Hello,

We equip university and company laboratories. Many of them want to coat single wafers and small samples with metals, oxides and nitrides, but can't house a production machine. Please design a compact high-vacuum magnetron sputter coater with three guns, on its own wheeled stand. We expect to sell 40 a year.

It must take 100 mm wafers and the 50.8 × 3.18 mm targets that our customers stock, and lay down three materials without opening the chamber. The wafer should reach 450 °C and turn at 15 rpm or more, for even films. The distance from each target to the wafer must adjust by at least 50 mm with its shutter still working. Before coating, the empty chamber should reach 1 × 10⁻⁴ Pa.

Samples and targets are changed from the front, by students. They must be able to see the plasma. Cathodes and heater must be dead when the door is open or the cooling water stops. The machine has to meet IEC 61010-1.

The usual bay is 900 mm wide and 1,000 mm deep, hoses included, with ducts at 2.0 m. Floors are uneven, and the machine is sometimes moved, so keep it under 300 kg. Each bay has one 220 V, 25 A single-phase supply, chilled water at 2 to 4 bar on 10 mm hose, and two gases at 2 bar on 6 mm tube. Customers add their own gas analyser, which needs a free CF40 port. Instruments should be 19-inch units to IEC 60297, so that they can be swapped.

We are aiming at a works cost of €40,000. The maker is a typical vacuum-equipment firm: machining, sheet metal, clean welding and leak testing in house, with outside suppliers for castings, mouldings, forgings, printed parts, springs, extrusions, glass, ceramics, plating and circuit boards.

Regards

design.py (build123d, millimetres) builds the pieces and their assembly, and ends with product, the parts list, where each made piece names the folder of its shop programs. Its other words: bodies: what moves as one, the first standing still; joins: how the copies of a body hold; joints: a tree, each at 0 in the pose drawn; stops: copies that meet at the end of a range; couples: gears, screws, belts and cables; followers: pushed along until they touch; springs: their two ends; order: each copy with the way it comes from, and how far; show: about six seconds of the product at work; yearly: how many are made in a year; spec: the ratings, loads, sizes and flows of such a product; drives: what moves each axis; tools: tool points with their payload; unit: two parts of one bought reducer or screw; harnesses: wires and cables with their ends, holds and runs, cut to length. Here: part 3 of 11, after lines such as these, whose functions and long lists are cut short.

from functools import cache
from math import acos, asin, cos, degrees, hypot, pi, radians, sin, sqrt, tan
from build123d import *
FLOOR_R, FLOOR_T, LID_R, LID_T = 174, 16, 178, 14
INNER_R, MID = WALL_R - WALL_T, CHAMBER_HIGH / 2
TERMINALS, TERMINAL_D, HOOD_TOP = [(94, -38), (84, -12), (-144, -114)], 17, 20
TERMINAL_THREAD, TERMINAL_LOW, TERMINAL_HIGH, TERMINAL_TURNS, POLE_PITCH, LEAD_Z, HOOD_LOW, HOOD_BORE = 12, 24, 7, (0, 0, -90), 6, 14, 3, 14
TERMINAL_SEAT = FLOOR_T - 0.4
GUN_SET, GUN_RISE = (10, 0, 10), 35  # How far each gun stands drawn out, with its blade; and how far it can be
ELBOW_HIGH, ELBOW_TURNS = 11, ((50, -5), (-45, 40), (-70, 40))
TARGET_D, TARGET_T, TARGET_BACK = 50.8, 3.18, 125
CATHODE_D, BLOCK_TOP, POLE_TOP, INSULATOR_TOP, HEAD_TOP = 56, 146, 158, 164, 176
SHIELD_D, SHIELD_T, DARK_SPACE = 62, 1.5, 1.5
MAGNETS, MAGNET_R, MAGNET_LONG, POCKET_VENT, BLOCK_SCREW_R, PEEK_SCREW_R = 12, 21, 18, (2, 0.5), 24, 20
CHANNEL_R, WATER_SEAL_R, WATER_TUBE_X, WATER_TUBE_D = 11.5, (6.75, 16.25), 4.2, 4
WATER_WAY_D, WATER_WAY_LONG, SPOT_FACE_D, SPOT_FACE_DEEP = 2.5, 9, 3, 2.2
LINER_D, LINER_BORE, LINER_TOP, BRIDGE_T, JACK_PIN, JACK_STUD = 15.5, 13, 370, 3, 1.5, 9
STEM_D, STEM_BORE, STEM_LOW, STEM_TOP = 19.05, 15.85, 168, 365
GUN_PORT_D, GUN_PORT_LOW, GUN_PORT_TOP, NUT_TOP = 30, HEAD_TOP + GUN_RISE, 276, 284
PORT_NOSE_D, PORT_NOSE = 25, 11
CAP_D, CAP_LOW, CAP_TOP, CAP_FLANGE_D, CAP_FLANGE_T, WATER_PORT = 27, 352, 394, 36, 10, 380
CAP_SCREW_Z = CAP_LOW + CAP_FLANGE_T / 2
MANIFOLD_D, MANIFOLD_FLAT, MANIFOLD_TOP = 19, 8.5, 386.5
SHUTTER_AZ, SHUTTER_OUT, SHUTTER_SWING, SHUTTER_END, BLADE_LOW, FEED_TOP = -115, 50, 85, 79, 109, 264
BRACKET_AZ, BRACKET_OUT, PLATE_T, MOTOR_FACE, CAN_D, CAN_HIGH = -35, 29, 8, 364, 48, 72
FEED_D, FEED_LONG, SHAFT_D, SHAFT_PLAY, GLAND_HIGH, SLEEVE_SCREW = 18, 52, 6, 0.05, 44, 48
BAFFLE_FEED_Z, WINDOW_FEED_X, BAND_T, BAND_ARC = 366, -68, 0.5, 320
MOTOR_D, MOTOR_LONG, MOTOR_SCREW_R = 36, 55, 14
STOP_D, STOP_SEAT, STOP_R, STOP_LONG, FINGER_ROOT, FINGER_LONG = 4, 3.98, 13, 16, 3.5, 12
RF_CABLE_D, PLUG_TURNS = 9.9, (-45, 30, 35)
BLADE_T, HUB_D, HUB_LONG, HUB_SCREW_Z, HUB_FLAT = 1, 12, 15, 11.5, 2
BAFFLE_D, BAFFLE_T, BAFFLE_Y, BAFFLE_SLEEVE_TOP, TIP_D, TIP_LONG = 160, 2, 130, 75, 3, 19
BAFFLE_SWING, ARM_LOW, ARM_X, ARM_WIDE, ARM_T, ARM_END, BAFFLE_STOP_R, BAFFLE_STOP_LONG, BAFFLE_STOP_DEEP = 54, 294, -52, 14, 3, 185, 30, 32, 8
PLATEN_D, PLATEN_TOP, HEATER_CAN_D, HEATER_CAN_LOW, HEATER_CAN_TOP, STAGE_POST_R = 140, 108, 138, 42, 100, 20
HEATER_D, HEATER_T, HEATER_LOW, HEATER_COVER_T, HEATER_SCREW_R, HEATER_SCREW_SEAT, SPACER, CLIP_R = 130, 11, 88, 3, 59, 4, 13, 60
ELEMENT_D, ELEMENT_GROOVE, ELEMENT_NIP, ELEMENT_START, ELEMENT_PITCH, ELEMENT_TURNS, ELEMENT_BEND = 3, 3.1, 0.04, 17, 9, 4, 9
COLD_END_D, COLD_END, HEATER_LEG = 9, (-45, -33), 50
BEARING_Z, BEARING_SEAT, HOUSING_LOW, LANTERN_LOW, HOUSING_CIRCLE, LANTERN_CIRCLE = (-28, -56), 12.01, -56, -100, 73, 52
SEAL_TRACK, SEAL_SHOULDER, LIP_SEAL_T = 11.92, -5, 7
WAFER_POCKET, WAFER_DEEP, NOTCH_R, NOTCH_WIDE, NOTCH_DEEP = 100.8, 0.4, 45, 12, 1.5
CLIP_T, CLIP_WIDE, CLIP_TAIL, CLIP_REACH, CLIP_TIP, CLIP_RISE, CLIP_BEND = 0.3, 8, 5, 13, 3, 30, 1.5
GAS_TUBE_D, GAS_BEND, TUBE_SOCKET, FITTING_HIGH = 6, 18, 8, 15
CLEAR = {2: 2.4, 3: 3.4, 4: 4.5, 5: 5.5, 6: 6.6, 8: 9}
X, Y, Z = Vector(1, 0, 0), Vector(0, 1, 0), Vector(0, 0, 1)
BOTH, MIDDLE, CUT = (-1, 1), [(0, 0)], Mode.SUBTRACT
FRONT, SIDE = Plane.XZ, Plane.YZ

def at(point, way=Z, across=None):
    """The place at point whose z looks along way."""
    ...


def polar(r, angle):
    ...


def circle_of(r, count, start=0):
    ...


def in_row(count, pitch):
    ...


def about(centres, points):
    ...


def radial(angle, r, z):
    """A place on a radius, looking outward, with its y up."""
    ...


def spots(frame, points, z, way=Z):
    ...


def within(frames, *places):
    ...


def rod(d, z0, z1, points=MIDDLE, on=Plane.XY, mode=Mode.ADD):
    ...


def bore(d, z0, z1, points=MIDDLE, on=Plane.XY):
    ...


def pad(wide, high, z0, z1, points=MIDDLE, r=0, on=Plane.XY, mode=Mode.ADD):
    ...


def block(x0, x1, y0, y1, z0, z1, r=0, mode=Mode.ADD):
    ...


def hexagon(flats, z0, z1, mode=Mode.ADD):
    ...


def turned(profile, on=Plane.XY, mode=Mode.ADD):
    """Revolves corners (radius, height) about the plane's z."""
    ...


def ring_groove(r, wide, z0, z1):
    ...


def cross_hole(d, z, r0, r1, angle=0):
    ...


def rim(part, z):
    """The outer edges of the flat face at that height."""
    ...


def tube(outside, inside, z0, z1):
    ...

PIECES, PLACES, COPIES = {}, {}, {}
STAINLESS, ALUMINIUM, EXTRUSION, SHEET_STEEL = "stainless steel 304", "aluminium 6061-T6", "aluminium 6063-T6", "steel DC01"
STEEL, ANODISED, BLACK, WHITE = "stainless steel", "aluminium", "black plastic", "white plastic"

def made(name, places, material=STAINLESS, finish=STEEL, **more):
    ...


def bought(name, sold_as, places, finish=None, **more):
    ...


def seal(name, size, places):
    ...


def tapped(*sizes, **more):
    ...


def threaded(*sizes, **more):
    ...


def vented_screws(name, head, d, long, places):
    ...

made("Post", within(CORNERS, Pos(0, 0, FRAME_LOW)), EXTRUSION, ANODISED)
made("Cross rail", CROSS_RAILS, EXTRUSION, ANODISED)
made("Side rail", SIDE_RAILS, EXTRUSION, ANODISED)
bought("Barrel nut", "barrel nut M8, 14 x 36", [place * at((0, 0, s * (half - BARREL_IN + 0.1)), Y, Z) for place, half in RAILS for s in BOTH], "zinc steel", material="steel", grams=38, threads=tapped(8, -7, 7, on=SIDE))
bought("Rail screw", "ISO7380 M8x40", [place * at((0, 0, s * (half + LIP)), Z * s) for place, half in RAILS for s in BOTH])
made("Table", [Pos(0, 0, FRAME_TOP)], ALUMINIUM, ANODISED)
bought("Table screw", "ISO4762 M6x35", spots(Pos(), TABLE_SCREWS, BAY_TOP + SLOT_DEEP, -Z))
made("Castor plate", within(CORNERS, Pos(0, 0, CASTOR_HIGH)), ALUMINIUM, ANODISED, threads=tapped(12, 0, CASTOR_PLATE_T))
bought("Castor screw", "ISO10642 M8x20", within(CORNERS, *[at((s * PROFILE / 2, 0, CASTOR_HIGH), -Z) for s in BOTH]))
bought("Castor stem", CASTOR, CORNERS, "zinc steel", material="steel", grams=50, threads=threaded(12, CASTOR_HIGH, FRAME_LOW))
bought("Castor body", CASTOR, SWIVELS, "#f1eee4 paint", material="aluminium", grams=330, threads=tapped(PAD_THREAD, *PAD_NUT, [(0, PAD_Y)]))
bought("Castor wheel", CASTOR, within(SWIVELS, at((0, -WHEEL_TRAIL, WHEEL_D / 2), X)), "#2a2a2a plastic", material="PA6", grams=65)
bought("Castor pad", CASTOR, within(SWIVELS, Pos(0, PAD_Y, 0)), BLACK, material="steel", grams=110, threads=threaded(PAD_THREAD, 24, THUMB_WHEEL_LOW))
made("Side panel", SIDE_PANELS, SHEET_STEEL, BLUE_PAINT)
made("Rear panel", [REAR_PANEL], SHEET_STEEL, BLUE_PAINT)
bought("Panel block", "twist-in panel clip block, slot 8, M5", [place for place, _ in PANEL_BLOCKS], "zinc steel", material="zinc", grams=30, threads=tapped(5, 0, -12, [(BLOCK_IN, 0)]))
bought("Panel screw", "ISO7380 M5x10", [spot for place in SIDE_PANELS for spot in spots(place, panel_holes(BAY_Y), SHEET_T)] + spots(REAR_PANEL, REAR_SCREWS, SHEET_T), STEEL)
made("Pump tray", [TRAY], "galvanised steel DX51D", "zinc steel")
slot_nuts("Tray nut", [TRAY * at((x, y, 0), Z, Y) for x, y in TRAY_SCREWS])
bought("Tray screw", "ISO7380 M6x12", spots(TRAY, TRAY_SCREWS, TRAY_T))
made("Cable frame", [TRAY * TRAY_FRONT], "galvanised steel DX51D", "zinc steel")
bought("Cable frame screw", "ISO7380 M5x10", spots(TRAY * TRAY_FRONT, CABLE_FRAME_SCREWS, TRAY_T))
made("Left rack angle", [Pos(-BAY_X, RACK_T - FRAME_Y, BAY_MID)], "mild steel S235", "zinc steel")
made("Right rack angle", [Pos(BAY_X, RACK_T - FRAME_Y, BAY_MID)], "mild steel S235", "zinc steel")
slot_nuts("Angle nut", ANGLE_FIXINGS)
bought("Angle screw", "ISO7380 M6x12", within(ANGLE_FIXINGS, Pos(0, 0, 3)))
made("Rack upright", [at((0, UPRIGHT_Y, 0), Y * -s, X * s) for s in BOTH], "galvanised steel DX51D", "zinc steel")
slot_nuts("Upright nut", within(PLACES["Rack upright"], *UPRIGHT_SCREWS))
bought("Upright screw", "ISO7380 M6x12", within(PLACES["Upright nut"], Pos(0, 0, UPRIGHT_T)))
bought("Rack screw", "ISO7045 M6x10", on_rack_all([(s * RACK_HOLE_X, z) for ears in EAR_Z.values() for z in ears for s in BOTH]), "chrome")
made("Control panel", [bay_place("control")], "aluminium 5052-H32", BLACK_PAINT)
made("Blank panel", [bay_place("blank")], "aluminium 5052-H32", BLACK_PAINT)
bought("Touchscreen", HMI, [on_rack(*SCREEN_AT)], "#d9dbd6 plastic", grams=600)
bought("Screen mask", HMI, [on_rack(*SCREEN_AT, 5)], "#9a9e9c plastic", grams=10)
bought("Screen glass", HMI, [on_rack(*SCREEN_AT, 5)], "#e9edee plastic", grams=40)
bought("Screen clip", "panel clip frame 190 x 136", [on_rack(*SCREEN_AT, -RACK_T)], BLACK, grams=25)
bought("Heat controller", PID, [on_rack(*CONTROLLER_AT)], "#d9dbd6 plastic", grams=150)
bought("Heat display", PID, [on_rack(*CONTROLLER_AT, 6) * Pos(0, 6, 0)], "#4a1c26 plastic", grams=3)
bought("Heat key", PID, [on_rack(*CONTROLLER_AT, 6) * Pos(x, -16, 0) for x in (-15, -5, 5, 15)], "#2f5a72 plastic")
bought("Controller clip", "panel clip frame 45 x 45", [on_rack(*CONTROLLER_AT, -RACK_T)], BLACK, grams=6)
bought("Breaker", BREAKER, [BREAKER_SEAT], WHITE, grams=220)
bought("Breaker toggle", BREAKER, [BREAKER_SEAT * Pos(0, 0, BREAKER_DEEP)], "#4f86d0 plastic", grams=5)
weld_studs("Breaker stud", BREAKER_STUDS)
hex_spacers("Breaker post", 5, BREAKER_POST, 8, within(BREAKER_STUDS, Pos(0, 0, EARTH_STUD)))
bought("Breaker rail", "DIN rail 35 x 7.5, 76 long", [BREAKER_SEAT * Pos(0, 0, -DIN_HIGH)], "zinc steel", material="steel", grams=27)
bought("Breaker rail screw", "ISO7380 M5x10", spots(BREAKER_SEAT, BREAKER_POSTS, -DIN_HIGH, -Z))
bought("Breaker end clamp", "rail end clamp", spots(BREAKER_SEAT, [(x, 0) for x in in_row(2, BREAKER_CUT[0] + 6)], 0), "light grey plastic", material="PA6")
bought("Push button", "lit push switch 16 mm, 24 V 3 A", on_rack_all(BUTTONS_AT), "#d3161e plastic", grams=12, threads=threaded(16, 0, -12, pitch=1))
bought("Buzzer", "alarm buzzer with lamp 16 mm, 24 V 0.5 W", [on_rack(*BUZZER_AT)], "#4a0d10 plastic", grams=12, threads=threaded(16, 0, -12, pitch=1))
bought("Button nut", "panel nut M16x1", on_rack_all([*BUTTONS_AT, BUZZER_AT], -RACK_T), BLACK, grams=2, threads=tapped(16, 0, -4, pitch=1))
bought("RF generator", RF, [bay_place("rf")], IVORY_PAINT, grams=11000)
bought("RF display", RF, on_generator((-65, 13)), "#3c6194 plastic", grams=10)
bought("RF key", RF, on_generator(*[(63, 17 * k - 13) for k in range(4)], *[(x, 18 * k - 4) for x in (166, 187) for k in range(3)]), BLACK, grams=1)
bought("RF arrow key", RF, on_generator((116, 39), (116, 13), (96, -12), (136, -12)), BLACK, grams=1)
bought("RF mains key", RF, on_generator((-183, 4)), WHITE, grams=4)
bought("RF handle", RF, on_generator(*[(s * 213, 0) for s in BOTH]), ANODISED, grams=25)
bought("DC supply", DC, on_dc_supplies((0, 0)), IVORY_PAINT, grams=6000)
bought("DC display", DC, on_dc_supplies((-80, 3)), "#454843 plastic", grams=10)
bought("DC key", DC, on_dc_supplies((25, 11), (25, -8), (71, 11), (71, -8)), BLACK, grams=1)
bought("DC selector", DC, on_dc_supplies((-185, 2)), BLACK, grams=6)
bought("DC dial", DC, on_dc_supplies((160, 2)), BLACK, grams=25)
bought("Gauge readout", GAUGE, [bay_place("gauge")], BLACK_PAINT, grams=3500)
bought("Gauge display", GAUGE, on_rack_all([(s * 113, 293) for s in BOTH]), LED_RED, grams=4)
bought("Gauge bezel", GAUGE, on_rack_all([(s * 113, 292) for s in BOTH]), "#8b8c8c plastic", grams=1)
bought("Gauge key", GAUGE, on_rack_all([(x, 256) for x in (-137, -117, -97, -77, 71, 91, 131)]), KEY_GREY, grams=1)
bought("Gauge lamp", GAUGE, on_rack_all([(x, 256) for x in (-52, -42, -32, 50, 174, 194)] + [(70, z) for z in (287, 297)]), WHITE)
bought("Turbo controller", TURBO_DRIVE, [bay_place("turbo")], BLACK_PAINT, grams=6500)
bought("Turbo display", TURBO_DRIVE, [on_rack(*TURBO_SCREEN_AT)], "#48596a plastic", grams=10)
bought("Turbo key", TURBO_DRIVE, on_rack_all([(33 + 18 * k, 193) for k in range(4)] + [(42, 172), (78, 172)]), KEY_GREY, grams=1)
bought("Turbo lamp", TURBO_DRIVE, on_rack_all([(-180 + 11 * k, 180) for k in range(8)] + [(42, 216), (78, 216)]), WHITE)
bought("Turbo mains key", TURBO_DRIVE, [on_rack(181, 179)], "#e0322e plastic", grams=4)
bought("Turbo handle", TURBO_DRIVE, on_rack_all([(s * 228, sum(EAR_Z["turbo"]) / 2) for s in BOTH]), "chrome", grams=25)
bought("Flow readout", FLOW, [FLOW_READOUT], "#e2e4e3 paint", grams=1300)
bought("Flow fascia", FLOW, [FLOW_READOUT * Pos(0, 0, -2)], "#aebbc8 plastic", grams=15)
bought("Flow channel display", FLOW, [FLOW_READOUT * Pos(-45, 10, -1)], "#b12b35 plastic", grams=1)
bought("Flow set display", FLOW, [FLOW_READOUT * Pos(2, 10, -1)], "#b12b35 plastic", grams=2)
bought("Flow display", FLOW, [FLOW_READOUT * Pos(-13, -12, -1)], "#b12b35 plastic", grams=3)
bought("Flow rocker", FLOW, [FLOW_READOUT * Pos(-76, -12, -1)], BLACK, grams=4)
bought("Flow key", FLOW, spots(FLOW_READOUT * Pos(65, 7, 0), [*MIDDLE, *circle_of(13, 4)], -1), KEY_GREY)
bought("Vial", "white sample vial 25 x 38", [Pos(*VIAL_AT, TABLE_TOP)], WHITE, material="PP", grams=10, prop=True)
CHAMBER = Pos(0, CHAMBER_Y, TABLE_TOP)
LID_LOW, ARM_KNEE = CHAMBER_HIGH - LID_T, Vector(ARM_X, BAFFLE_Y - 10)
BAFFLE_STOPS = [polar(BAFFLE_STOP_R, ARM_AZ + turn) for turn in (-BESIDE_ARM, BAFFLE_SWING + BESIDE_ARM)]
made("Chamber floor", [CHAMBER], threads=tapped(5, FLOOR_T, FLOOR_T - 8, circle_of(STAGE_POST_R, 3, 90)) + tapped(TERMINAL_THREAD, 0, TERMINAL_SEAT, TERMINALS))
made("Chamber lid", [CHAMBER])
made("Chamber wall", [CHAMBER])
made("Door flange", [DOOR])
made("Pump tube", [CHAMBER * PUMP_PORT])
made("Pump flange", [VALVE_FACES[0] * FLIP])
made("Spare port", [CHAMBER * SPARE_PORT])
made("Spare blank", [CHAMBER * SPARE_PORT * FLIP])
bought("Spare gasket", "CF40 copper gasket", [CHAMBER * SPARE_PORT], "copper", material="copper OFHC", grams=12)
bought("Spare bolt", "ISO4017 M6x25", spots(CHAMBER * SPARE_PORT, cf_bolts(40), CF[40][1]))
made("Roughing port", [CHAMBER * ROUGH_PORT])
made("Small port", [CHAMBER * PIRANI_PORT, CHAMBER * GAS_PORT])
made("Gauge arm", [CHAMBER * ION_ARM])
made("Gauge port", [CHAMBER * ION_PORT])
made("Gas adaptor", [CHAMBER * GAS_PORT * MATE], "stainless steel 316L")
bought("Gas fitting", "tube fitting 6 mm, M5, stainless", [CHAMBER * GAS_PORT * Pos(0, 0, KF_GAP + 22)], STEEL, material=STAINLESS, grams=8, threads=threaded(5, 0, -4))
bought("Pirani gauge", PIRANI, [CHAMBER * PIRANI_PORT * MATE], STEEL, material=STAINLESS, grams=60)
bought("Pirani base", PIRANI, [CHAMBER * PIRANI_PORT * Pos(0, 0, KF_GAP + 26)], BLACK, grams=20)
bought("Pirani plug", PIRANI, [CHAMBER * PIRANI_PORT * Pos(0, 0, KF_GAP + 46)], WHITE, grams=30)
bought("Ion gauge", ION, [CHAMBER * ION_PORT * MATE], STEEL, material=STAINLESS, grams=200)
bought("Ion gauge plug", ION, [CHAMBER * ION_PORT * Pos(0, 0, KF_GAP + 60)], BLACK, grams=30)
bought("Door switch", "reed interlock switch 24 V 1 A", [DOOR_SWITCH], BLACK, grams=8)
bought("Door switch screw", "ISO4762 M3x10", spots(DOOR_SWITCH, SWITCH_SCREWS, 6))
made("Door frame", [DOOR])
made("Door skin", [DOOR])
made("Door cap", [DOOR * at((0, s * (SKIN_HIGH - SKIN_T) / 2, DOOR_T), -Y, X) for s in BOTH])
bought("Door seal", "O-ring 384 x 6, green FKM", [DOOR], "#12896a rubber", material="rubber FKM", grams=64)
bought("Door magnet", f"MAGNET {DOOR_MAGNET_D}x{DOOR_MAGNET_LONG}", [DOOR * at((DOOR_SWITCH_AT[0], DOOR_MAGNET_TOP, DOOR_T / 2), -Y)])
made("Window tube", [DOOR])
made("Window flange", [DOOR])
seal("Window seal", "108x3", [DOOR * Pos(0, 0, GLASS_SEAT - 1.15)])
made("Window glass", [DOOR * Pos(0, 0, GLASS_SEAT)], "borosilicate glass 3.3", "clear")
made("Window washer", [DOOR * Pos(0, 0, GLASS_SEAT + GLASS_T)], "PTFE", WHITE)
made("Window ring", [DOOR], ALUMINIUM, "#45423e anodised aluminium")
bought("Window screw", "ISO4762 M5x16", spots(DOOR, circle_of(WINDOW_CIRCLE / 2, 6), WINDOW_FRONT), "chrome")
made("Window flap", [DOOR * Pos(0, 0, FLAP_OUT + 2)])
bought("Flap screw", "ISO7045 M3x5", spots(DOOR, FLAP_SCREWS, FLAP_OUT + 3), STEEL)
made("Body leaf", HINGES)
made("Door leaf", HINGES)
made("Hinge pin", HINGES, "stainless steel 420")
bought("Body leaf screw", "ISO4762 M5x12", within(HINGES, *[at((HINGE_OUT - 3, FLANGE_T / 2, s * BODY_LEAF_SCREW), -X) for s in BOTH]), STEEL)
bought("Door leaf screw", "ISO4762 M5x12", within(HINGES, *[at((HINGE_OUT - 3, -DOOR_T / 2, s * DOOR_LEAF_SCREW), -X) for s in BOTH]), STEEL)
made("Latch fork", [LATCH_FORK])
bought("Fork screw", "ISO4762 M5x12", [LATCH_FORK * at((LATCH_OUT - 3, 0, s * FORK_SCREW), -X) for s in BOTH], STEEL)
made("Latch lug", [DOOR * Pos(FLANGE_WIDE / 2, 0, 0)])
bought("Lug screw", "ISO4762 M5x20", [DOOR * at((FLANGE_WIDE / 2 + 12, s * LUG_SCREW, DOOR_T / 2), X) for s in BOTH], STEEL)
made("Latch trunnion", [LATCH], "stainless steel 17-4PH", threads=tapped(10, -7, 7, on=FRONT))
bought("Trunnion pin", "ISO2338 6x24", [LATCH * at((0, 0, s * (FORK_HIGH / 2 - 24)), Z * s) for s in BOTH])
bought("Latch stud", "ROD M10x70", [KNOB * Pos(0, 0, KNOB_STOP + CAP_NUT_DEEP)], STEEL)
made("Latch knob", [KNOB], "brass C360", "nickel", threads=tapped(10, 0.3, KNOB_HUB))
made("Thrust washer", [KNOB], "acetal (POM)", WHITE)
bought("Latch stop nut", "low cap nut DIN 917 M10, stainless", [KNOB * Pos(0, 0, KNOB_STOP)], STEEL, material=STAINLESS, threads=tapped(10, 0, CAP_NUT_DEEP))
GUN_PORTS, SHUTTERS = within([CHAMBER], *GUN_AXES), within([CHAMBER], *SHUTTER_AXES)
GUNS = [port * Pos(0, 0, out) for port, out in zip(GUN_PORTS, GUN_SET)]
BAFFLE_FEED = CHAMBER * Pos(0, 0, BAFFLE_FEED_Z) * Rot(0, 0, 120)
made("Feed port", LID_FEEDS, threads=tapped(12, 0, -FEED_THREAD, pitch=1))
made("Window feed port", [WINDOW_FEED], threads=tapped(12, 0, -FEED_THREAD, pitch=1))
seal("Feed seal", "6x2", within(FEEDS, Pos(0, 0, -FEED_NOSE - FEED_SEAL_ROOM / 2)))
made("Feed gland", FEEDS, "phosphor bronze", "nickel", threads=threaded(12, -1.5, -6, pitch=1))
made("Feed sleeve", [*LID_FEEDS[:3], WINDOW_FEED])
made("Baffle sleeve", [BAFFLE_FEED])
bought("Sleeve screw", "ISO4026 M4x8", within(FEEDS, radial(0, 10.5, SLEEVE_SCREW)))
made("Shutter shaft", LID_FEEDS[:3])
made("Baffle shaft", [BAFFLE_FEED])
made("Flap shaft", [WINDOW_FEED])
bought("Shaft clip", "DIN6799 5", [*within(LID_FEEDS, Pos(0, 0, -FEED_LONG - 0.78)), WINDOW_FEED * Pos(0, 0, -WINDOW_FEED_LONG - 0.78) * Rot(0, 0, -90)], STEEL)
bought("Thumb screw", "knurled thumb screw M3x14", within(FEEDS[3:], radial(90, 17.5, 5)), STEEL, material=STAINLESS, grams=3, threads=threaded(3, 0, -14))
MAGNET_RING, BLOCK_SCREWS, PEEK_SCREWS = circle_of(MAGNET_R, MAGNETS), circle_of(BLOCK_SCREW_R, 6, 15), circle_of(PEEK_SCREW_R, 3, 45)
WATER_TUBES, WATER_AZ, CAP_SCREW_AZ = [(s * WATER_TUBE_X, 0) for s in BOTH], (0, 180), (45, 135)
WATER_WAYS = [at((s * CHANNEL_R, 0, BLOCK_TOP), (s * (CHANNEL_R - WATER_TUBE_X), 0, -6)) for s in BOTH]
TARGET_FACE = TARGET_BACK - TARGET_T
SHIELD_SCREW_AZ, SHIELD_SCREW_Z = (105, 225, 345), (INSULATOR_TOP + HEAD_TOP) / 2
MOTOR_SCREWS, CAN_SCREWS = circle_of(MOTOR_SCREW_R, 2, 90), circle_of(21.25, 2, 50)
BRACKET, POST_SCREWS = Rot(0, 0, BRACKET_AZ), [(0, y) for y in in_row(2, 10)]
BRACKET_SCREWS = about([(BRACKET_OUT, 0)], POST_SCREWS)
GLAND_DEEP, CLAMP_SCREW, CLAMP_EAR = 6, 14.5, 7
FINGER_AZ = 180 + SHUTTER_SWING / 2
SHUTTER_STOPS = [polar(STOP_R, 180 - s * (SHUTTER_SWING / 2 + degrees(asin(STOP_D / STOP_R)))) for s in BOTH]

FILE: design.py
def make_pole_plate():  # Ferritic stainless: it carries the flux, and bears the cooling water
    with BuildPart() as part:
        rod(CATHODE_D, BLOCK_TOP, POLE_TOP)
        bore(CLEAR[3], BLOCK_TOP, POLE_TOP, BLOCK_SCREWS)
        bore(6, BLOCK_TOP + 6, POLE_TOP, BLOCK_SCREWS)
        bore(4, BLOCK_TOP, POLE_TOP, PEEK_SCREWS)
        bore(WATER_TUBE_D + 0.1, POLE_TOP - 4, POLE_TOP, WATER_TUBES)
        bore(3.2, POLE_TOP - 8, POLE_TOP - 4, WATER_TUBES)
        for way in WATER_WAYS:
            bore(WATER_WAY_D, -WATER_WAY_LONG, 0, on=Plane(way))
            bore(SPOT_FACE_D, -SPOT_FACE_DEEP, 3, on=Plane(way))  # The slanted drill starts square on this spot face
    return part.part


def make_cathode_insulator():
    with BuildPart() as part:
        rod(CATHODE_D + 2, POLE_TOP, INSULATOR_TOP)
        bore(LINER_D + 0.1, POLE_TOP, INSULATOR_TOP)
        bore(CLEAR[4], POLE_TOP, INSULATOR_TOP, PEEK_SCREWS)
        ring_groove(13, 2.7, POLE_TOP, POLE_TOP + 1.5)
        ring_groove(13, 2.7, INSULATOR_TOP - 1.5, INSULATOR_TOP)
    return part.part


def make_gun_housing():
    with BuildPart() as part:
        rod(SHIELD_D - 2 * SHIELD_T - 0.06, INSULATOR_TOP, HEAD_TOP)
        bore(STEM_BORE, INSULATOR_TOP, HEAD_TOP)
        bore(STEM_D, STEM_LOW, HEAD_TOP)
        bore(CLEAR[4], INSULATOR_TOP, HEAD_TOP, PEEK_SCREWS)
        bore(8, HEAD_TOP - 5, HEAD_TOP, PEEK_SCREWS)
        for az in SHIELD_SCREW_AZ:
            cross_hole(3, SHIELD_SCREW_Z, 23, 30, az)
    return part.part


def make_ground_shield():
    lip = TARGET_FACE - 1.5 - DARK_SPACE
    with BuildPart() as part:
        rod(SHIELD_D, lip - 1.2, HEAD_TOP)
        chamfer(rim(part, lip - 1.2), 0.6)
        bore(SHIELD_D - 2 * SHIELD_T, lip, HEAD_TOP)
        bore(TARGET_D - 1.8, lip - 1.2, lip)
        for az in SHIELD_SCREW_AZ:
            cross_hole(CLEAR[3], SHIELD_SCREW_Z, 28, 32, az)
    return part.part


def make_gun_stem():  # Tube 19.05
    return tube(STEM_D, STEM_BORE, STEM_LOW, STEM_TOP)


def make_stem_liner():  # It passes through the insulator, which leaves 6 of creepage from the cathode to the housing
    return tube(LINER_D, LINER_BORE, POLE_TOP, LINER_TOP)


def make_water_tube():  # Carries the cathode current too
    return tube(WATER_TUBE_D, WATER_TUBE_D - 1, POLE_TOP - 4, WATER_PORT - 3)


def make_contact_bridge():  # Brazed over both water tubes: it takes the jack's split pin, and backs their seals
    with BuildPart() as part:
        rod(LINER_BORE - 1, 0, BRIDGE_T)
        bore(WATER_TUBE_D + 0.1, 0, BRIDGE_T, WATER_TUBES)
        bore(JACK_PIN, 0, BRIDGE_T)
    return part.part


def make_gun_manifold():  # Leads the water into the live tubes
    with BuildPart() as part:
        rod(MANIFOLD_D, STEM_TOP, MANIFOLD_TOP)
        chamfer(rim(part, MANIFOLD_TOP), 0.5)
        pad(4, 20, WATER_PORT - 7, MANIFOLD_TOP, [(s * (MANIFOLD_FLAT + 2), 0) for s in BOTH], mode=CUT)
        bore(LINER_D + 0.1, STEM_TOP, LINER_TOP)
        bore(5.6, LINER_TOP, LINER_TOP + 1.4, WATER_TUBES)
        bore(WATER_TUBE_D + 0.1, LINER_TOP, WATER_PORT + 1.5, WATER_TUBES)
        for az in WATER_AZ:
            cross_hole(5, WATER_PORT, WATER_TUBE_X - 1, MANIFOLD_D, az)
        bore(8.2, CAP_TOP - JACK_STUD, MANIFOLD_TOP)
        bore(JACK_PIN + 0.1, LINER_TOP, MANIFOLD_TOP)
    return part.part


def make_gun_cap():  # Holds the manifold down, screens it, and takes the return from the stem to the jack's body
    with BuildPart() as part:
        rod(CAP_FLANGE_D, CAP_LOW, CAP_LOW + CAP_FLANGE_T)
        chamfer(part.edges().filter_by(GeomType.CIRCLE), 0.5)
        rod(CAP_D, CAP_LOW, CAP_TOP)
        chamfer(rim(part, CAP_TOP), 0.8)
        bore(MANIFOLD_D + 0.1, CAP_LOW, MANIFOLD_TOP)
        bore(8, MANIFOLD_TOP, CAP_TOP)
        for az in WATER_AZ:
            cross_hole(12.2, WATER_PORT, 0, CAP_D, az)
        for az in CAP_SCREW_AZ:
            cross_hole(4, CAP_SCREW_Z, 0, CAP_FLANGE_D, az)
    return part.part


def make_water_fitting():  # Swivel elbow, tightened by a key in its head
    socket = [(0, ELBOW_HIGH)]
    with BuildPart() as part:
        rod(5, -4, 0)
        rod(10, 0, ELBOW_HIGH + 5.5)
        chamfer(rim(part, ELBOW_HIGH + 5.5), 0.8)
        rod(9, -FITTING_HIGH, 0, socket, FRONT)
        hexagon(2.5, ELBOW_HIGH + 3, ELBOW_HIGH + 5.5, CUT)
        bore(2.6, -4, ELBOW_HIGH)
        bore(3.5, -FITTING_HIGH, 2, socket, FRONT)
        bore(GAS_TUBE_D, -FITTING_HIGH, TUBE_SOCKET - FITTING_HIGH, socket, FRONT)
    return part.part


def make_power_jack():  # N jack, 15.88 x 1.058
    with BuildPart() as part:
        rod(JACK_PIN, LINER_TOP - BRIDGE_T - CAP_TOP, -JACK_STUD)
        rod(8, -JACK_STUD, 0)
        hexagon(18, 0, 3)
        rod(15.88, 3, 15)
        bore(8.1, 6, 15)
        rod(3, 6, 12)
    return part.part


def make_power_plug(ferrule, reach, high):
    with BuildPart() as part:
        rod(20, -8, 2)
        pad(ferrule + 6, ferrule + 6, 2, 2 * high - 2, r=2)
        rod(ferrule, 0, reach, [(0, high)], SIDE)
        bore(15.88, -8, 0)
    return part.part


def make_gun_port():  # Quick coupling for tube 19.05
    with BuildPart() as part:
        rod(GUN_PORT_D, GUN_PORT_LOW + PORT_NOSE, GUN_PORT_TOP)
        rod(PORT_NOSE_D, GUN_PORT_LOW, GUN_PORT_TOP)  # The nose stops the gun's head short of the lid
        bore(STEM_D + 0.35, GUN_PORT_LOW, GUN_PORT_TOP)
        bore(24, GUN_PORT_TOP - GLAND_DEEP, GUN_PORT_TOP)
    return part.part


def make_gland_ferrule():
    return tube(23.9, STEM_D + 0.25, GUN_PORT_TOP - 2.8, NUT_TOP - 4)


def make_gland_nut():
    with BuildPart() as part:
        rod(36, NUT_TOP - 17, NUT_TOP)
        chamfer(part.edges().filter_by(GeomType.CIRCLE), 0.8)
        pad(20, 4, NUT_TOP - 17, NUT_TOP, [(0, s * 19) for s in BOTH], mode=CUT)
        bore(GUN_PORT_D, NUT_TOP - 17, NUT_TOP - 4)
        bore(STEM_D + 0.45, NUT_TOP - 4, NUT_TOP)
    return part.part


def make_depth_collar():
    """A slit clamp round the gun stem, drawn shut by an M4 screw."""
    screw = [(-CLAMP_SCREW, PLATE_T / 2)]
    with BuildPart() as part:
        rod(36, 0, PLATE_T, [(-3, 0)])
        bore(STEM_D, 0, PLATE_T)
        block(-30, 0, -1.25, 1.25, 0, PLATE_T, mode=CUT)
        bore(CLEAR[4], 0, 20, screw, FRONT)
        bore(4, -20, 0, screw, FRONT)
        block(-30, -9, -30, -CLAMP_EAR, 0, PLATE_T, 1.2, CUT)
    return part.part


def make_motor_plate():
    with BuildPart() as part:
        rod(CAN_D + 2, -PLATE_T, 0)
        pad(20, 20, -PLATE_T, 0, [(BRACKET_OUT - 4, 0)], 2, Plane(BRACKET))
        bore(18, -PLATE_T, 0)
        bore(CLEAR[3], -PLATE_T, 0, MOTOR_SCREWS + CAN_SCREWS)
        bore(CLEAR[4], -PLATE_T, 0, BRACKET_SCREWS, Plane(BRACKET))
        bore(STOP_SEAT, -PLATE_T, 0, SHUTTER_STOPS)
    return part.part


def make_bracket_post():
    long = MOTOR_FACE - PLATE_T - FEED_TOP
    with BuildPart() as part:
        pad(8, 20, 0, long)
        bore(4, 0, 11, POST_SCREWS)
        bore(4, long - 11, long, POST_SCREWS)
    return part.part


def make_bracket_foot():
    with BuildPart() as part:
        block(-15, BRACKET_OUT + 8, -15, 15, -PLATE_T, 0, 6)
        bore(FEED_D + 0.05, -PLATE_T, 0)
        bore(CLEAR[4], -PLATE_T, 0, BRACKET_SCREWS)
        cross_hole(4, -PLATE_T / 2, 0, 15, 90)
    return part.part


def make_motor_can():
    with BuildPart() as part:
        rod(CAN_D, 0, CAN_HIGH)
        fillet(rim(part, CAN_HIGH), 7)
        bore(MOTOR_D + 1, 0, CAN_HIGH - 6)
        bore(12, CAN_HIGH - 6, CAN_HIGH)
        bore(3, 0, 10, CAN_SCREWS)
    return part.part


def make_can_band():
    with BuildPart() as part:
        with BuildSketch(FRONT):
            with Locations(((CAN_D + BAND_T) / 2, 32)):
                Rectangle(BAND_T, 44)
        revolve(axis=Axis.Z, revolution_arc=BAND_ARC)
    return part.part


def make_cable_plug():
    """Round four-pin socket with its plug screwed on."""
    with BuildPart() as part:
        turned([(0, -5), (6, -5), (6, 0), (7.5, 0), (7.5, 9), (6, 9), (6, 19), (4, 25), (0, 25)])
    return part.part


def make_gearmotor():
    with BuildPart() as part:
        rod(MOTOR_D, 0, MOTOR_LONG)
        rod(17.9, -2, 0)
        bore(SHAFT_D + 0.06, -2, 10)
        bore(3, 0, 6, MOTOR_SCREWS)
    return part.part


def make_gearmotor_shaft():
    with BuildPart() as part:
        rod(SHAFT_D - 0.02, -18, 10)
        block(2.5, 4, -3, 3, -18, -5, mode=CUT)
    return part.part


COUPLING_D, COUPLING_SCREW_Z = 16, (-13.5, -22.5)
COUPLING_SCREWS = [radial(0, 7.5, z) for z in COUPLING_SCREW_Z]


def make_coupling():
    with BuildPart() as part:
        rod(COUPLING_D, -27, -9)
        chamfer(part.edges().filter_by(GeomType.CIRCLE), 0.5)
        bore(SHAFT_D, -27, -9)
        for screw in COUPLING_SCREWS:
            bore(4, -7.5, 1, on=Plane(screw))
        cross_hole(STOP_SEAT, COUPLING_SCREW_Z[0], 0, COUPLING_D, FINGER_AZ)  # Stays empty on the stage
    return part.part


def on_guns(points, z, way=Z):
    return [spot for gun in GUNS for spot in spots(gun, points, z, way)]


SHUTTER_MOTORS = within(SHUTTERS, Pos(0, 0, MOTOR_FACE))
STAGE_MOTOR = CHAMBER * at((0, 0, LANTERN_LOW), -Z, X)
MOTORS = [*SHUTTER_MOTORS, STAGE_MOTOR]
BRACKET_FEET = within(SHUTTERS, Pos(0, 0, FEED_TOP) * BRACKET)
COLLARS = within(GUN_PORTS, Pos(0, 0, NUT_TOP) * Rot(0, 0, SHUTTER_AZ))
ELBOWS = [gun * radial(az, MANIFOLD_FLAT, WATER_PORT) * Rot(0, 0, turn) for gun, turns in zip(GUNS, ELBOW_TURNS) for az, turn in zip(WATER_AZ, turns)]
PLUGS = [gun * Pos(0, 0, CAP_TOP + 15) * Rot(0, 0, turn) for gun, turn in zip(GUNS, PLUG_TURNS)]
SHUTTER_DRIVE = "planetary gear motor 36 mm, 24 V 3 W, 10 rpm, 0.8 N m, with encoder"

made("Gun port", GUN_PORTS, threads=threaded(GUN_PORT_D, GUN_PORT_TOP, GUN_PORT_TOP - 10, pitch=1))
seal("Stem seal", "19x3", within(GUN_PORTS, Pos(0, 0, GUN_PORT_TOP - 4.4)))
made("Gland ferrule", GUN_PORTS)
made("Gland nut", GUN_PORTS, "brass C360", "brass", threads=tapped(GUN_PORT_D, NUT_TOP - 17, NUT_TOP - 6, pitch=1))
# The collar sets the target's distance. The gun's weight and the air press it on the gland nut; it is nickel plated, and leads the return from the lid to the stem
made("Depth collar", COLLARS, ALUMINIUM, "nickel")
bought("Collar screw", "ISO4762 M4x16", within(COLLARS, at((-CLAMP_SCREW, -CLAMP_EAR, PLATE_T / 2), -Y)))
bought("Target", "sputter target 50.8 x 3.18, copper", on_guns(MIDDLE, TARGET_FACE), "copper", material="copper", grams=58)
made("Target ring", GUNS, threads=tapped(53, TARGET_BACK + 7, TARGET_BACK + 1, pitch=1))
made("Cooling block", GUNS, "copper OFHC", "copper", threads=threaded(53, TARGET_BACK + 1.5, TARGET_BACK + 8, pitch=1))
bought("Centre magnet", "MAGNET 10x18", on_guns(MIDDLE, BLOCK_TOP - MAGNET_LONG))
bought("Ring magnet", "MAGNET 6x18", on_guns(MAGNET_RING, BLOCK_TOP - MAGNET_LONG))
seal("Inner water seal", "12x1.5", on_guns(MIDDLE, BLOCK_TOP - 0.58))
seal("Outer water seal", "31x1.5", on_guns(MIDDLE, BLOCK_TOP - 0.58))
made("Pole plate", GUNS, "stainless steel 430")
vented_screws("Block screw", "socket cap", 3, 12, on_guns(BLOCK_SCREWS, BLOCK_TOP + 6))
made("Water tube", on_guns(WATER_TUBES, 0), "copper", "copper")
made("Cathode insulator", GUNS, "PTFE", WHITE)
seal("Cathode seal", "24x2", on_guns(MIDDLE, POLE_TOP + 0.75))
seal("Housing seal", "24x2", on_guns(MIDDLE, INSULATOR_TOP - 0.75))
made("Gun housing", GUNS)

bought("Cathode screw", "PEEK socket cap screw M4x20", on_guns(PEEK_SCREWS, HEAD_TOP - 5), "#b7a58a plastic", material="PEEK", grams=0.5, threads=threaded(4, 0, -20))
made("Ground shield", GUNS)
vented_screws("Shield screw", "pan head", 3, 6, within(GUNS, *[radial(az, SHIELD_D / 2, SHIELD_SCREW_Z) for az in SHIELD_SCREW_AZ]))
made("Gun stem", GUNS)
made("Stem liner", GUNS, "PTFE", WHITE)
made("Gun manifold", GUNS, "PEEK", "#b7a58a plastic")
made("Contact bridge", on_guns(MIDDLE, LINER_TOP - BRIDGE_T), "brass C360", "brass")
seal("Tube seal", "4x1", on_guns(WATER_TUBES, LINER_TOP + 0.7))
made("Gun cap", GUNS, threads=tapped(8, CAP_TOP, MANIFOLD_TOP, pitch=0.75))
bought("Cap screw", "ISO4026 M4x8", within(GUNS, *[radial(az, STEM_D / 2 + 8, CAP_SCREW_Z) for az in CAP_SCREW_AZ]), STEEL)
bought("Power jack", "N jack with M8x0.75 stud and long split pin, 1 kV", on_guns(MIDDLE, CAP_TOP), "nickel", material="brass", grams=22, threads=threaded(8, 0, -JACK_STUD, pitch=0.75) + threaded(15.88, 15, 5, pitch=1.058))
bought("Power plug", "N plug, right-angle, for RG316", PLUGS[:2], "brass", material="brass", grams=24, threads=tapped(15.88, -8, 0, pitch=1.058))
bought("RF plug", "N plug, right-angle, for RG393", PLUGS[2:], "nickel", material="brass", grams=55, threads=tapped(15.88, -8, 0, pitch=1.058))
bought("Water fitting", "insulating push-in swivel elbow 6 mm, M5, with hexagon socket", ELBOWS, "light grey plastic", material="PBT-GF30", grams=2, threads=threaded(5, 0, -4))
made("Motor plate", SHUTTER_MOTORS, ALUMINIUM, "nickel")
made("Bracket foot", BRACKET_FEET, ALUMINIUM, "nickel")
made("Bracket post", within(BRACKET_FEET, Pos(BRACKET_OUT, 0, 0)), ALUMINIUM, "nickel")
bought("Foot screw", "ISO4762 M4x16", within(BRACKET_FEET, *spots(Pos(), BRACKET_SCREWS, -PLATE_T, -Z)))
bought("Foot set screw", "ISO4026 M4x6", within(BRACKET_FEET, radial(90, 15, -PLATE_T / 2)))
bought("Post screw", "ISO4762 M4x16", within(SHUTTER_MOTORS, *spots(BRACKET, BRACKET_SCREWS, 0)))
bought("Shutter motor", SHUTTER_DRIVE, SHUTTER_MOTORS, "zinc steel", grams=210, threads=tapped(3, 0, 6, MOTOR_SCREWS))
bought("Shutter motor shaft", SHUTTER_DRIVE, SHUTTER_MOTORS, "steel", grams=6)
bought("Motor screw", "ISO4762 M3x12", [spot for motor in MOTORS for spot in spots(motor, MOTOR_SCREWS, -PLATE_T, -Z)])
made("Coupling", MOTORS)
bought("Coupling screw", "ISO4026 M4x5", within(MOTORS, *COUPLING_SCREWS))
bought("Shutter finger", f"ISO2338 {STOP_D}x{FINGER_LONG}", within(SHUTTER_MOTORS, radial(FINGER_AZ, FINGER_ROOT, COUPLING_SCREW_Z[0])), STEEL)
bought("Shutter stop", f"ISO2338 {STOP_D}x{STOP_LONG}", [spot for motor in SHUTTER_MOTORS for spot in spots(motor, SHUTTER_STOPS, -0.5, -Z)], STEEL)
made("Motor can", SHUTTER_MOTORS, "PA6 cast", WHITE, threads=tapped(12, CAN_HIGH, CAN_HIGH - 6, pitch=1))
made("Can band", within(SHUTTER_MOTORS, Rot(0, 0, 65)), "aluminium 5052-H32", "#8f9194 paint")
bought("Can screw", "ISO4762 M3x16", [spot for motor in SHUTTER_MOTORS for spot in spots(motor, CAN_SCREWS, -PLATE_T, -Z)])
bought("Shutter plug", "round connector 12 mm, 5 pins", within(SHUTTER_MOTORS, Pos(0, 0, CAN_HIGH)), "nickel", material="zinc", grams=15, threads=threaded(12, 0, -5, pitch=1))


def make_shutter_blade():
    with BuildPart() as part:
        rod(SHIELD_D, 0, BLADE_T, [(-SHUTTER_OUT, 0)])
        block(-SHUTTER_OUT, 9, -9, 9, 0, BLADE_T, 8)
        bore(CLEAR[SHAFT_D], 0, BLADE_T)
    return part.part


def make_blade_hub():  # Welded to a blade or to the baffle's arm, it holds this square to the shaft; its set screw bears on the flat
    with BuildPart() as part:
        rod(HUB_D, 0, HUB_LONG)
        bore(SHAFT_D, 0, HUB_LONG)
        cross_hole(4, HUB_SCREW_Z, 0, HUB_D)
    return part.part


def make_baffle():
    """Before the pump port it keeps sputtered metal out of the gate valve, and throttles the argon; it is swung aside to pump down."""
    return tube(BAFFLE_D, 0, 0, BAFFLE_T)


def make_baffle_arm():  # Passes beside the rear gun under the lid, and bends down behind the baffle
    bend = BAFFLE_Y + BAFFLE_T - ARM_T
    with BuildPart() as part:
        with BuildSketch():
            SlotCenterPoint(ARM_KNEE / 2, ARM_KNEE, ARM_WIDE)
            Circle(9)
            with Locations(ARM_KNEE):
                Rectangle(ARM_WIDE, bend - ARM_KNEE.Y, align=(Align.CENTER, Align.MIN))
        extrude(amount=ARM_T)
        bore(CLEAR[SHAFT_D], 0, ARM_T)
        end, axis = part.faces().sort_by(Axis.Y)[-1], Axis((0, bend, -ARM_T), -X)
        revolve(end, axis, 90)
        extrude(end.rotate(axis, 90), ARM_LOW - ARM_T - ARM_END)
    return part.part


BLADES = [shutter * Pos(0, 0, BLADE_LOW + out) for shutter, out in zip(SHUTTERS, GUN_SET)]

made("Shutter blade", BLADES, "stainless steel 316")
made("Blade hub", [*within(BLADES, Pos(0, 0, BLADE_T)), BAFFLE_FEED * Pos(0, 0, ARM_LOW + ARM_T - BAFFLE_FEED_Z)], "stainless steel 316")
bought("Hub screw", "ISO4026 M4x4", within(PLACES["Blade hub"], radial(0, HUB_FLAT + 4, HUB_SCREW_Z)), STEEL)
made("Baffle", [CHAMBER * radial(90, BAFFLE_Y, MID)])
made("Baffle arm", [CHAMBER * Pos(0, 0, ARM_LOW)])
bought("Baffle stop", f"grooved pin ISO 8740 {STOP_D} x {BAFFLE_STOP_LONG}, stainless", spots(CHAMBER, BAFFLE_STOPS, LID_LOW + BAFFLE_STOP_DEEP, -Z), STEEL, material=STAINLESS, grams=3)


# ---------------------------------------------------------------- Heated, turning stage

STAGE_POSTS, HEATER_SCREWS, CLIP_SCREWS = circle_of(STAGE_POST_R, 3, 90), circle_of(HEATER_SCREW_R, 3, 30), circle_of(CLIP_R, 2, 20)
HOUSING_SCREWS, LANTERN_SCREWS = circle_of(HOUSING_CIRCLE / 2, 4, 45), circle_of(LANTERN_CIRCLE / 2, 4, 45)
CAN_FLOOR, TWIN_POLES = HEATER_CAN_LOW + 3, [(0, y) for y in in_row(2, POLE_PITCH)]
# The element is a spiral of half circles, 880 long: 9.6 W/cm2 on its sheath. The thermocouples stand between its turns
SPIRAL_X = [(-1)**k * (ELEMENT_START + k * ELEMENT_PITCH / 2) for k in range(2 * ELEMENT_TURNS + 1)]
LEAD_WAY = (SPIRAL_X[-1], TERMINALS[1][1])
COUPLE_AT, COUPLE_LONG = [(0, s * SPIRAL_X[4] + ELEMENT_PITCH / 4) for s in BOTH], 58
# The cover's screws: three at the rim, and four between the first two turns
ELEMENT_SCREWS = circle_of(HEATER_SCREW_R, 3, 90) + [
    (x + s * ELEMENT_PITCH / 4, y) for s in BOTH for x, y in (polar(SPIRAL_X[2] + s * ELEMENT_PITCH / 4, s * az) for az in (45, 135))]


def make_spindle_housing():
    with BuildPart() as part:
        rod(84, -10, 0)
        rod(62, HOUSING_LOW, -10)
        bore(13, HOUSING_LOW, 0)
        bore(22, HOUSING_LOW, SEAL_SHOULDER)
        bore(28, HOUSING_LOW, BEARING_Z[0] + 8)
        ring_groove(16.5, 4, -2.3, 0)
        bore(CLEAR[5], -10, 0, HOUSING_SCREWS)
        bore(4, HOUSING_LOW, HOUSING_LOW + 13, LANTERN_SCREWS)
    return part.part


def make_spindle():
    low, seat_top, shoulder, r = LANTERN_LOW + 18.5, BEARING_Z[0] + 8, PLATEN_TOP - 24, SEAL_TRACK / 2
    with BuildPart() as part:
        rod(SHAFT_D - 0.02, low, HOUSING_LOW - 2)
        rod(BEARING_SEAT, HOUSING_LOW - 2, seat_top)
        # The seals' track is 12 h11, so the upper bearing slips over it; the cone leads the lips on
        turned([(0, seat_top), (r, seat_top), (r, shoulder - 2), (r - 0.5, shoulder), (0, shoulder)])
        rod(16, BEARING_Z[1] + 8, BEARING_Z[0])
        rod(6.2, PLATEN_TOP - 24, PLATEN_TOP - 22)
        rod(8, PLATEN_TOP - 22, PLATEN_TOP - 13)
        block(2.5, 4, -3, 3, low, low + 10, mode=CUT)
    return part.part


def make_spindle_seal():
    """z = 0 on its closed back; the open side faces the air, whose pressure closes the lip."""
    with BuildPart() as part:
        turned([(11, 0), (11, 7), (9.6, 7), (9.6, 1.5), (8.2, 1.5), (7.6, 6), (5.8, 5), (6.8, 0)])
    return part.part


def make_bearing_spacer():
    return tube(27.9, 24, BEARING_Z[1] + 8, BEARING_Z[0])


def make_bearing_cap():
    with BuildPart() as part:
        rod(62, -4, 0)
        bore(23, -4, 0)
        bore(CLEAR[4], -4, 0, LANTERN_SCREWS)
    return part.part


def make_motor_lantern():
    top = HOUSING_LOW - 4
    with BuildPart() as part:
        rod(62, top - 6, top)
        rod(43, LANTERN_LOW, top - 6)
        bore(36, LANTERN_LOW + PLATE_T, top)
        bore(18, LANTERN_LOW, top)
        cross_hole(18, LANTERN_LOW + 18, 0, 30)
        bore(CLEAR[4], top - 6, top, LANTERN_SCREWS)
        bore(CLEAR[3], LANTERN_LOW, LANTERN_LOW + PLATE_T, MOTOR_SCREWS)
    return part.part


def make_stage_post():
    with BuildPart() as part:
        rod(5, FLOOR_T - 7, FLOOR_T - 1.5)
        rod(3.9, FLOOR_T - 1.5, FLOOR_T)
        rod(12, FLOOR_T, HEATER_CAN_LOW)
        pad(4, 12, FLOOR_T + 8, FLOOR_T + 16, [(s * 7, 0) for s in BOTH], mode=CUT)
        bore(4, HEATER_CAN_LOW - 9.5, HEATER_CAN_LOW)
        bore(1.5, FLOOR_T - 7, FLOOR_T + 5)  # Vents the hole in the floor
        cross_hole(1.5, FLOOR_T + 4, 0, 7)
    return part.part


def make_heater_can():
    return tube(HEATER_CAN_D, HEATER_CAN_D - 3, CAN_FLOOR, HEATER_CAN_TOP)


def heater_disc(d, thick, middle, screw=CLEAR[4]):
    rod(d, 0, thick)
    bore(middle, 0, thick)
    bore(screw, 0, thick, HEATER_SCREWS)
    bore(CLEAR[4], 0, thick, COUPLE_AT)
    bore(COLD_END_D + 1, 0, thick, [LEAD_WAY])


def make_heater_base():
    with BuildPart() as part:
        heater_disc(HEATER_CAN_D, CAN_FLOOR - HEATER_CAN_LOW, 16, 4)
        bore(CLEAR[4], 0, CAN_FLOOR - HEATER_CAN_LOW, STAGE_POSTS)
    return part.part


def make_heat_shield():
    with BuildPart() as part:
        heater_disc(HEATER_D, 0.5, 16)
    return part.part


def make_heater_cover():  # Screwed under the plate, it presses the element into its groove
    with BuildPart() as part:
        heater_disc(HEATER_D, HEATER_COVER_T, 28)
        bore(8, 0, HEATER_COVER_T, COUPLE_AT)
        bore(CLEAR[3], 0, HEATER_COVER_T, ELEMENT_SCREWS)
        with BuildSketch():  # Clears the element where it turns down
            SlotCenterPoint((LEAD_WAY[0], LEAD_WAY[1] + ELEMENT_BEND / 3), LEAD_WAY, COLD_END_D + 1)
        extrude(amount=HEATER_COVER_T, mode=CUT)
    return part.part


def spiral(end_y, z=0):
    """Outward and clockwise, and then straight on toward the front."""
    with BuildLine(Plane.XY.offset(z), mode=Mode.PRIVATE) as path:
        for a, b in zip(SPIRAL_X, SPIRAL_X[1:]):
            ThreePointArc((a, 0), ((a + b) / 2, (b - a) / 2), (b, 0))
        Line((SPIRAL_X[-1], 0), (SPIRAL_X[-1], end_y))
    return path.line


def make_heater():  # Twin-core, so both pins stand in one sealed cold end
    x, y, z = *LEAD_WAY, ELEMENT_D / 2
    with BuildPart() as part:
        with BuildLine() as path:
            add(spiral(-1, z))
            FilletPolyline((x, -1, z), (x, y, z), (x, y, COLD_END[1]), radius=ELEMENT_BEND)
        with BuildSketch(Plane((ELEMENT_START, 0, z), X, -Y)):
            Circle(ELEMENT_D / 2)
        sweep(path=path.wire())
        rod(COLD_END_D, *COLD_END, [LEAD_WAY])
        rod(1.5, -HEATER_LEG, COLD_END[0], about([LEAD_WAY], TWIN_POLES))
    return part.part


def make_heater_plate():
    with BuildPart() as part:
        rod(HEATER_D, 0, HEATER_T)
        bore(26, 0, HEATER_T)
        with BuildSketch():
            with BuildLine():
                add(spiral(LEAD_WAY[1]))
                offset(amount=ELEMENT_GROOVE / 2)
            make_face()
        extrude(amount=ELEMENT_D - ELEMENT_NIP, dir=Z, mode=CUT)
        bore(3, 0, 7.5, ELEMENT_SCREWS)
        bore(4, 0, HEATER_T, COUPLE_AT)
        bore(CLEAR[4], 0, HEATER_T, HEATER_SCREWS)
        bore(8, HEATER_SCREW_SEAT, HEATER_T, HEATER_SCREWS)
    return part.part


def make_platen():
    """Its underside and the heater plate are blackened (emissivity 0.85). At 500 C it loses 115 W bright and 220 W coated,
    which the plate gives at 600 and 665 C; the controller is calibrated for the difference."""
    with BuildPart() as part:
        rod(PLATEN_D, PLATEN_TOP - 6, PLATEN_TOP)
        chamfer(rim(part, PLATEN_TOP), 0.5)
        rod(22, PLATEN_TOP - 24, PLATEN_TOP - 6)
        bore(8, PLATEN_TOP - 24, PLATEN_TOP - 9)
        cross_hole(2, PLATEN_TOP - 11.5, 0, 12)  # Vents the thread
        bore(WAFER_POCKET, PLATEN_TOP - WAFER_DEEP, PLATEN_TOP)  # Wafer pocket 100
        with BuildSketch(Plane.XY.offset(PLATEN_TOP)):  # Lets tweezers under the wafer
            SlotCenterPoint((0, PLATEN_D / 2), (0, NOTCH_R + NOTCH_WIDE / 2), NOTCH_WIDE)
        extrude(amount=-NOTCH_DEEP, mode=CUT)
        bore(3, PLATEN_TOP - 6, PLATEN_TOP, CLIP_SCREWS)
    return part.part


def make_sample_clip():  # Its raised tip rides onto the wafer
    with BuildPart() as part:
        block(-CLIP_REACH, CLIP_TAIL, -CLIP_WIDE / 2, CLIP_WIDE / 2, 0, CLIP_T)
        bore(CLEAR[3], 0, CLIP_T)
        end, bend = part.faces().sort_by(Axis.X)[0], Axis((-CLIP_REACH, 0, CLIP_T + CLIP_BEND), Y)
        revolve(end, bend, CLIP_RISE)
        extrude(end.rotate(bend, CLIP_RISE), CLIP_TIP)
    return part.part


def make_thermocouple():
    with BuildPart() as part:
        rod(4, 0, 8)
        hexagon(6, 8, 11)
        rod(3, 11, COUPLE_LONG)
    return part.part


def make_floor_terminal(pin=2):
    """Ceramic two-pin feedthrough, screwed into the floor from the vacuum side onto its own seal."""
    with BuildPart() as part:
        rod(TERMINAL_THREAD, 4 - TERMINAL_LOW, 0)
        rod(TERMINAL_D, 0, HOOD_LOW)
        rod(HOOD_BORE - 0.2, HOOD_LOW, TERMINAL_HIGH)
        ring_groove(7, 2, 0, 1.1)
        bore(pin, -TERMINAL_LOW, TERMINAL_HIGH, TWIN_POLES)
    return part.part


def make_terminal_hood():
    """Keeps fingers and sputtered metal off the pins; the wires leave by a slot that looks away from the door."""
    with BuildPart() as part:
        rod(TERMINAL_D, HOOD_LOW, HOOD_TOP)
        chamfer(rim(part, HOOD_TOP), 1.5)
        bore(HOOD_BORE, HOOD_LOW, HOOD_TOP - 2)
        block(-TERMINAL_D, 0, -5.5, 5.5, HOOD_LOW, HOOD_TOP - 2, mode=CUT)
    return part.part


STAGE_DRIVE = "planetary gear motor 36 mm, 24 V 5 W, 20 rpm, 0.8 N m, with encoder"
FEEDTHROUGH = "ceramic vacuum feedthrough terminal M12 with its seal, 2 pins, 10 A"
POWER_FEEDTHROUGH = "ceramic vacuum feedthrough terminal M12 with its seal, 2 copper pins, 30 A"
TERMINAL_PLACES = [spot * Rot(0, 0, turn) for spot, turn in zip(spots(CHAMBER, TERMINALS, TERMINAL_SEAT), TERMINAL_TURNS)]

made("Spindle housing", [CHAMBER])
seal("Floor seal", "30x3", spots(CHAMBER, MIDDLE, -1.15))

bought("Spindle seal", "radial shaft seal 12 x 22 x 7, FKM, for 5 bar, with vacuum grease", [CHAMBER * at((0, 0, SEAL_SHOULDER - k * LIP_SEAL_T), -Z) for k in range(2)], "brown rubber", material="rubber FKM", grams=3)
made("Bearing spacer", [CHAMBER])
bought("Housing screw", "ISO4762 M5x16", spots(CHAMBER, HOUSING_SCREWS, -10, -Z))
made("Spindle", [CHAMBER], threads=threaded(8, PLATEN_TOP - 13, PLATEN_TOP - 22))
bought("Spindle bearing outer", "BEARING 6001", [CHAMBER * Pos(0, 0, z) for z in BEARING_Z])
bought("Spindle bearing inner", "BEARING 6001", [CHAMBER * Pos(0, 0, z) for z in BEARING_Z])
made("Bearing cap", spots(CHAMBER, MIDDLE, HOUSING_LOW))
made("Motor lantern", [CHAMBER], ALUMINIUM, ANODISED)
bought("Lantern screw", "ISO4762 M4x20", spots(CHAMBER, LANTERN_SCREWS, HOUSING_LOW - 10, -Z))
bought("Stage motor", STAGE_DRIVE, [STAGE_MOTOR], "zinc steel", grams=230, threads=tapped(3, 0, 6, MOTOR_SCREWS))
bought("Stage motor shaft", STAGE_DRIVE, [STAGE_MOTOR], "steel", grams=6)
made("Stage post", spots(CHAMBER, STAGE_POSTS, 0), threads=threaded(5, FLOOR_T - 1.5, FLOOR_T - 7))
made("Heater base", spots(CHAMBER, MIDDLE, HEATER_CAN_LOW))
made("Heater can", [CHAMBER])
vented_screws("Heater base screw", "socket cap", 4, 10, spots(CHAMBER, STAGE_POSTS, CAN_FLOOR))
bought("Heater spacer", "alumina spacer 8 x 4.2 x 13", [spot for k in range(3) for spot in spots(CHAMBER, HEATER_SCREWS, CAN_FLOOR + k * (SPACER + 0.5))], "white ceramic", material="ceramic Al2O3", grams=2)
made("Heat shield", [CHAMBER * Pos(0, 0, CAN_FLOOR + SPACER + k * (SPACER + 0.5)) for k in range(2)], "stainless steel 310")
made("Heater cover", spots(CHAMBER, MIDDLE, HEATER_LOW - HEATER_COVER_T), "stainless steel 310")
bought("Heater", "mineral-insulated sheathed heating element 3 x 880, 48 V 800 W, with a ceramic end seal for 600 C", spots(CHAMBER, MIDDLE, HEATER_LOW), "nickel", material="nickel alloy 625", grams=45)
made("Heater plate", spots(CHAMBER, MIDDLE, HEATER_LOW), "stainless steel 310", "blackened steel")
vented_screws("Element screw", "socket cap", 3, 8, spots(CHAMBER, ELEMENT_SCREWS, HEATER_LOW - HEATER_COVER_T, -Z))
bought("Heater screw", "ISO4762 M4x50", spots(CHAMBER, HEATER_SCREWS, HEATER_LOW + HEATER_SCREW_SEAT), STEEL)
bought("Thermocouple", "screw-in thermocouple type K, M4, mineral-insulated, with ceramic end seal and bare tails", spots(CHAMBER, COUPLE_AT, HEATER_LOW + 8, -Z), STEEL, material=STAINLESS, grams=4, threads=threaded(4, 8, 0))
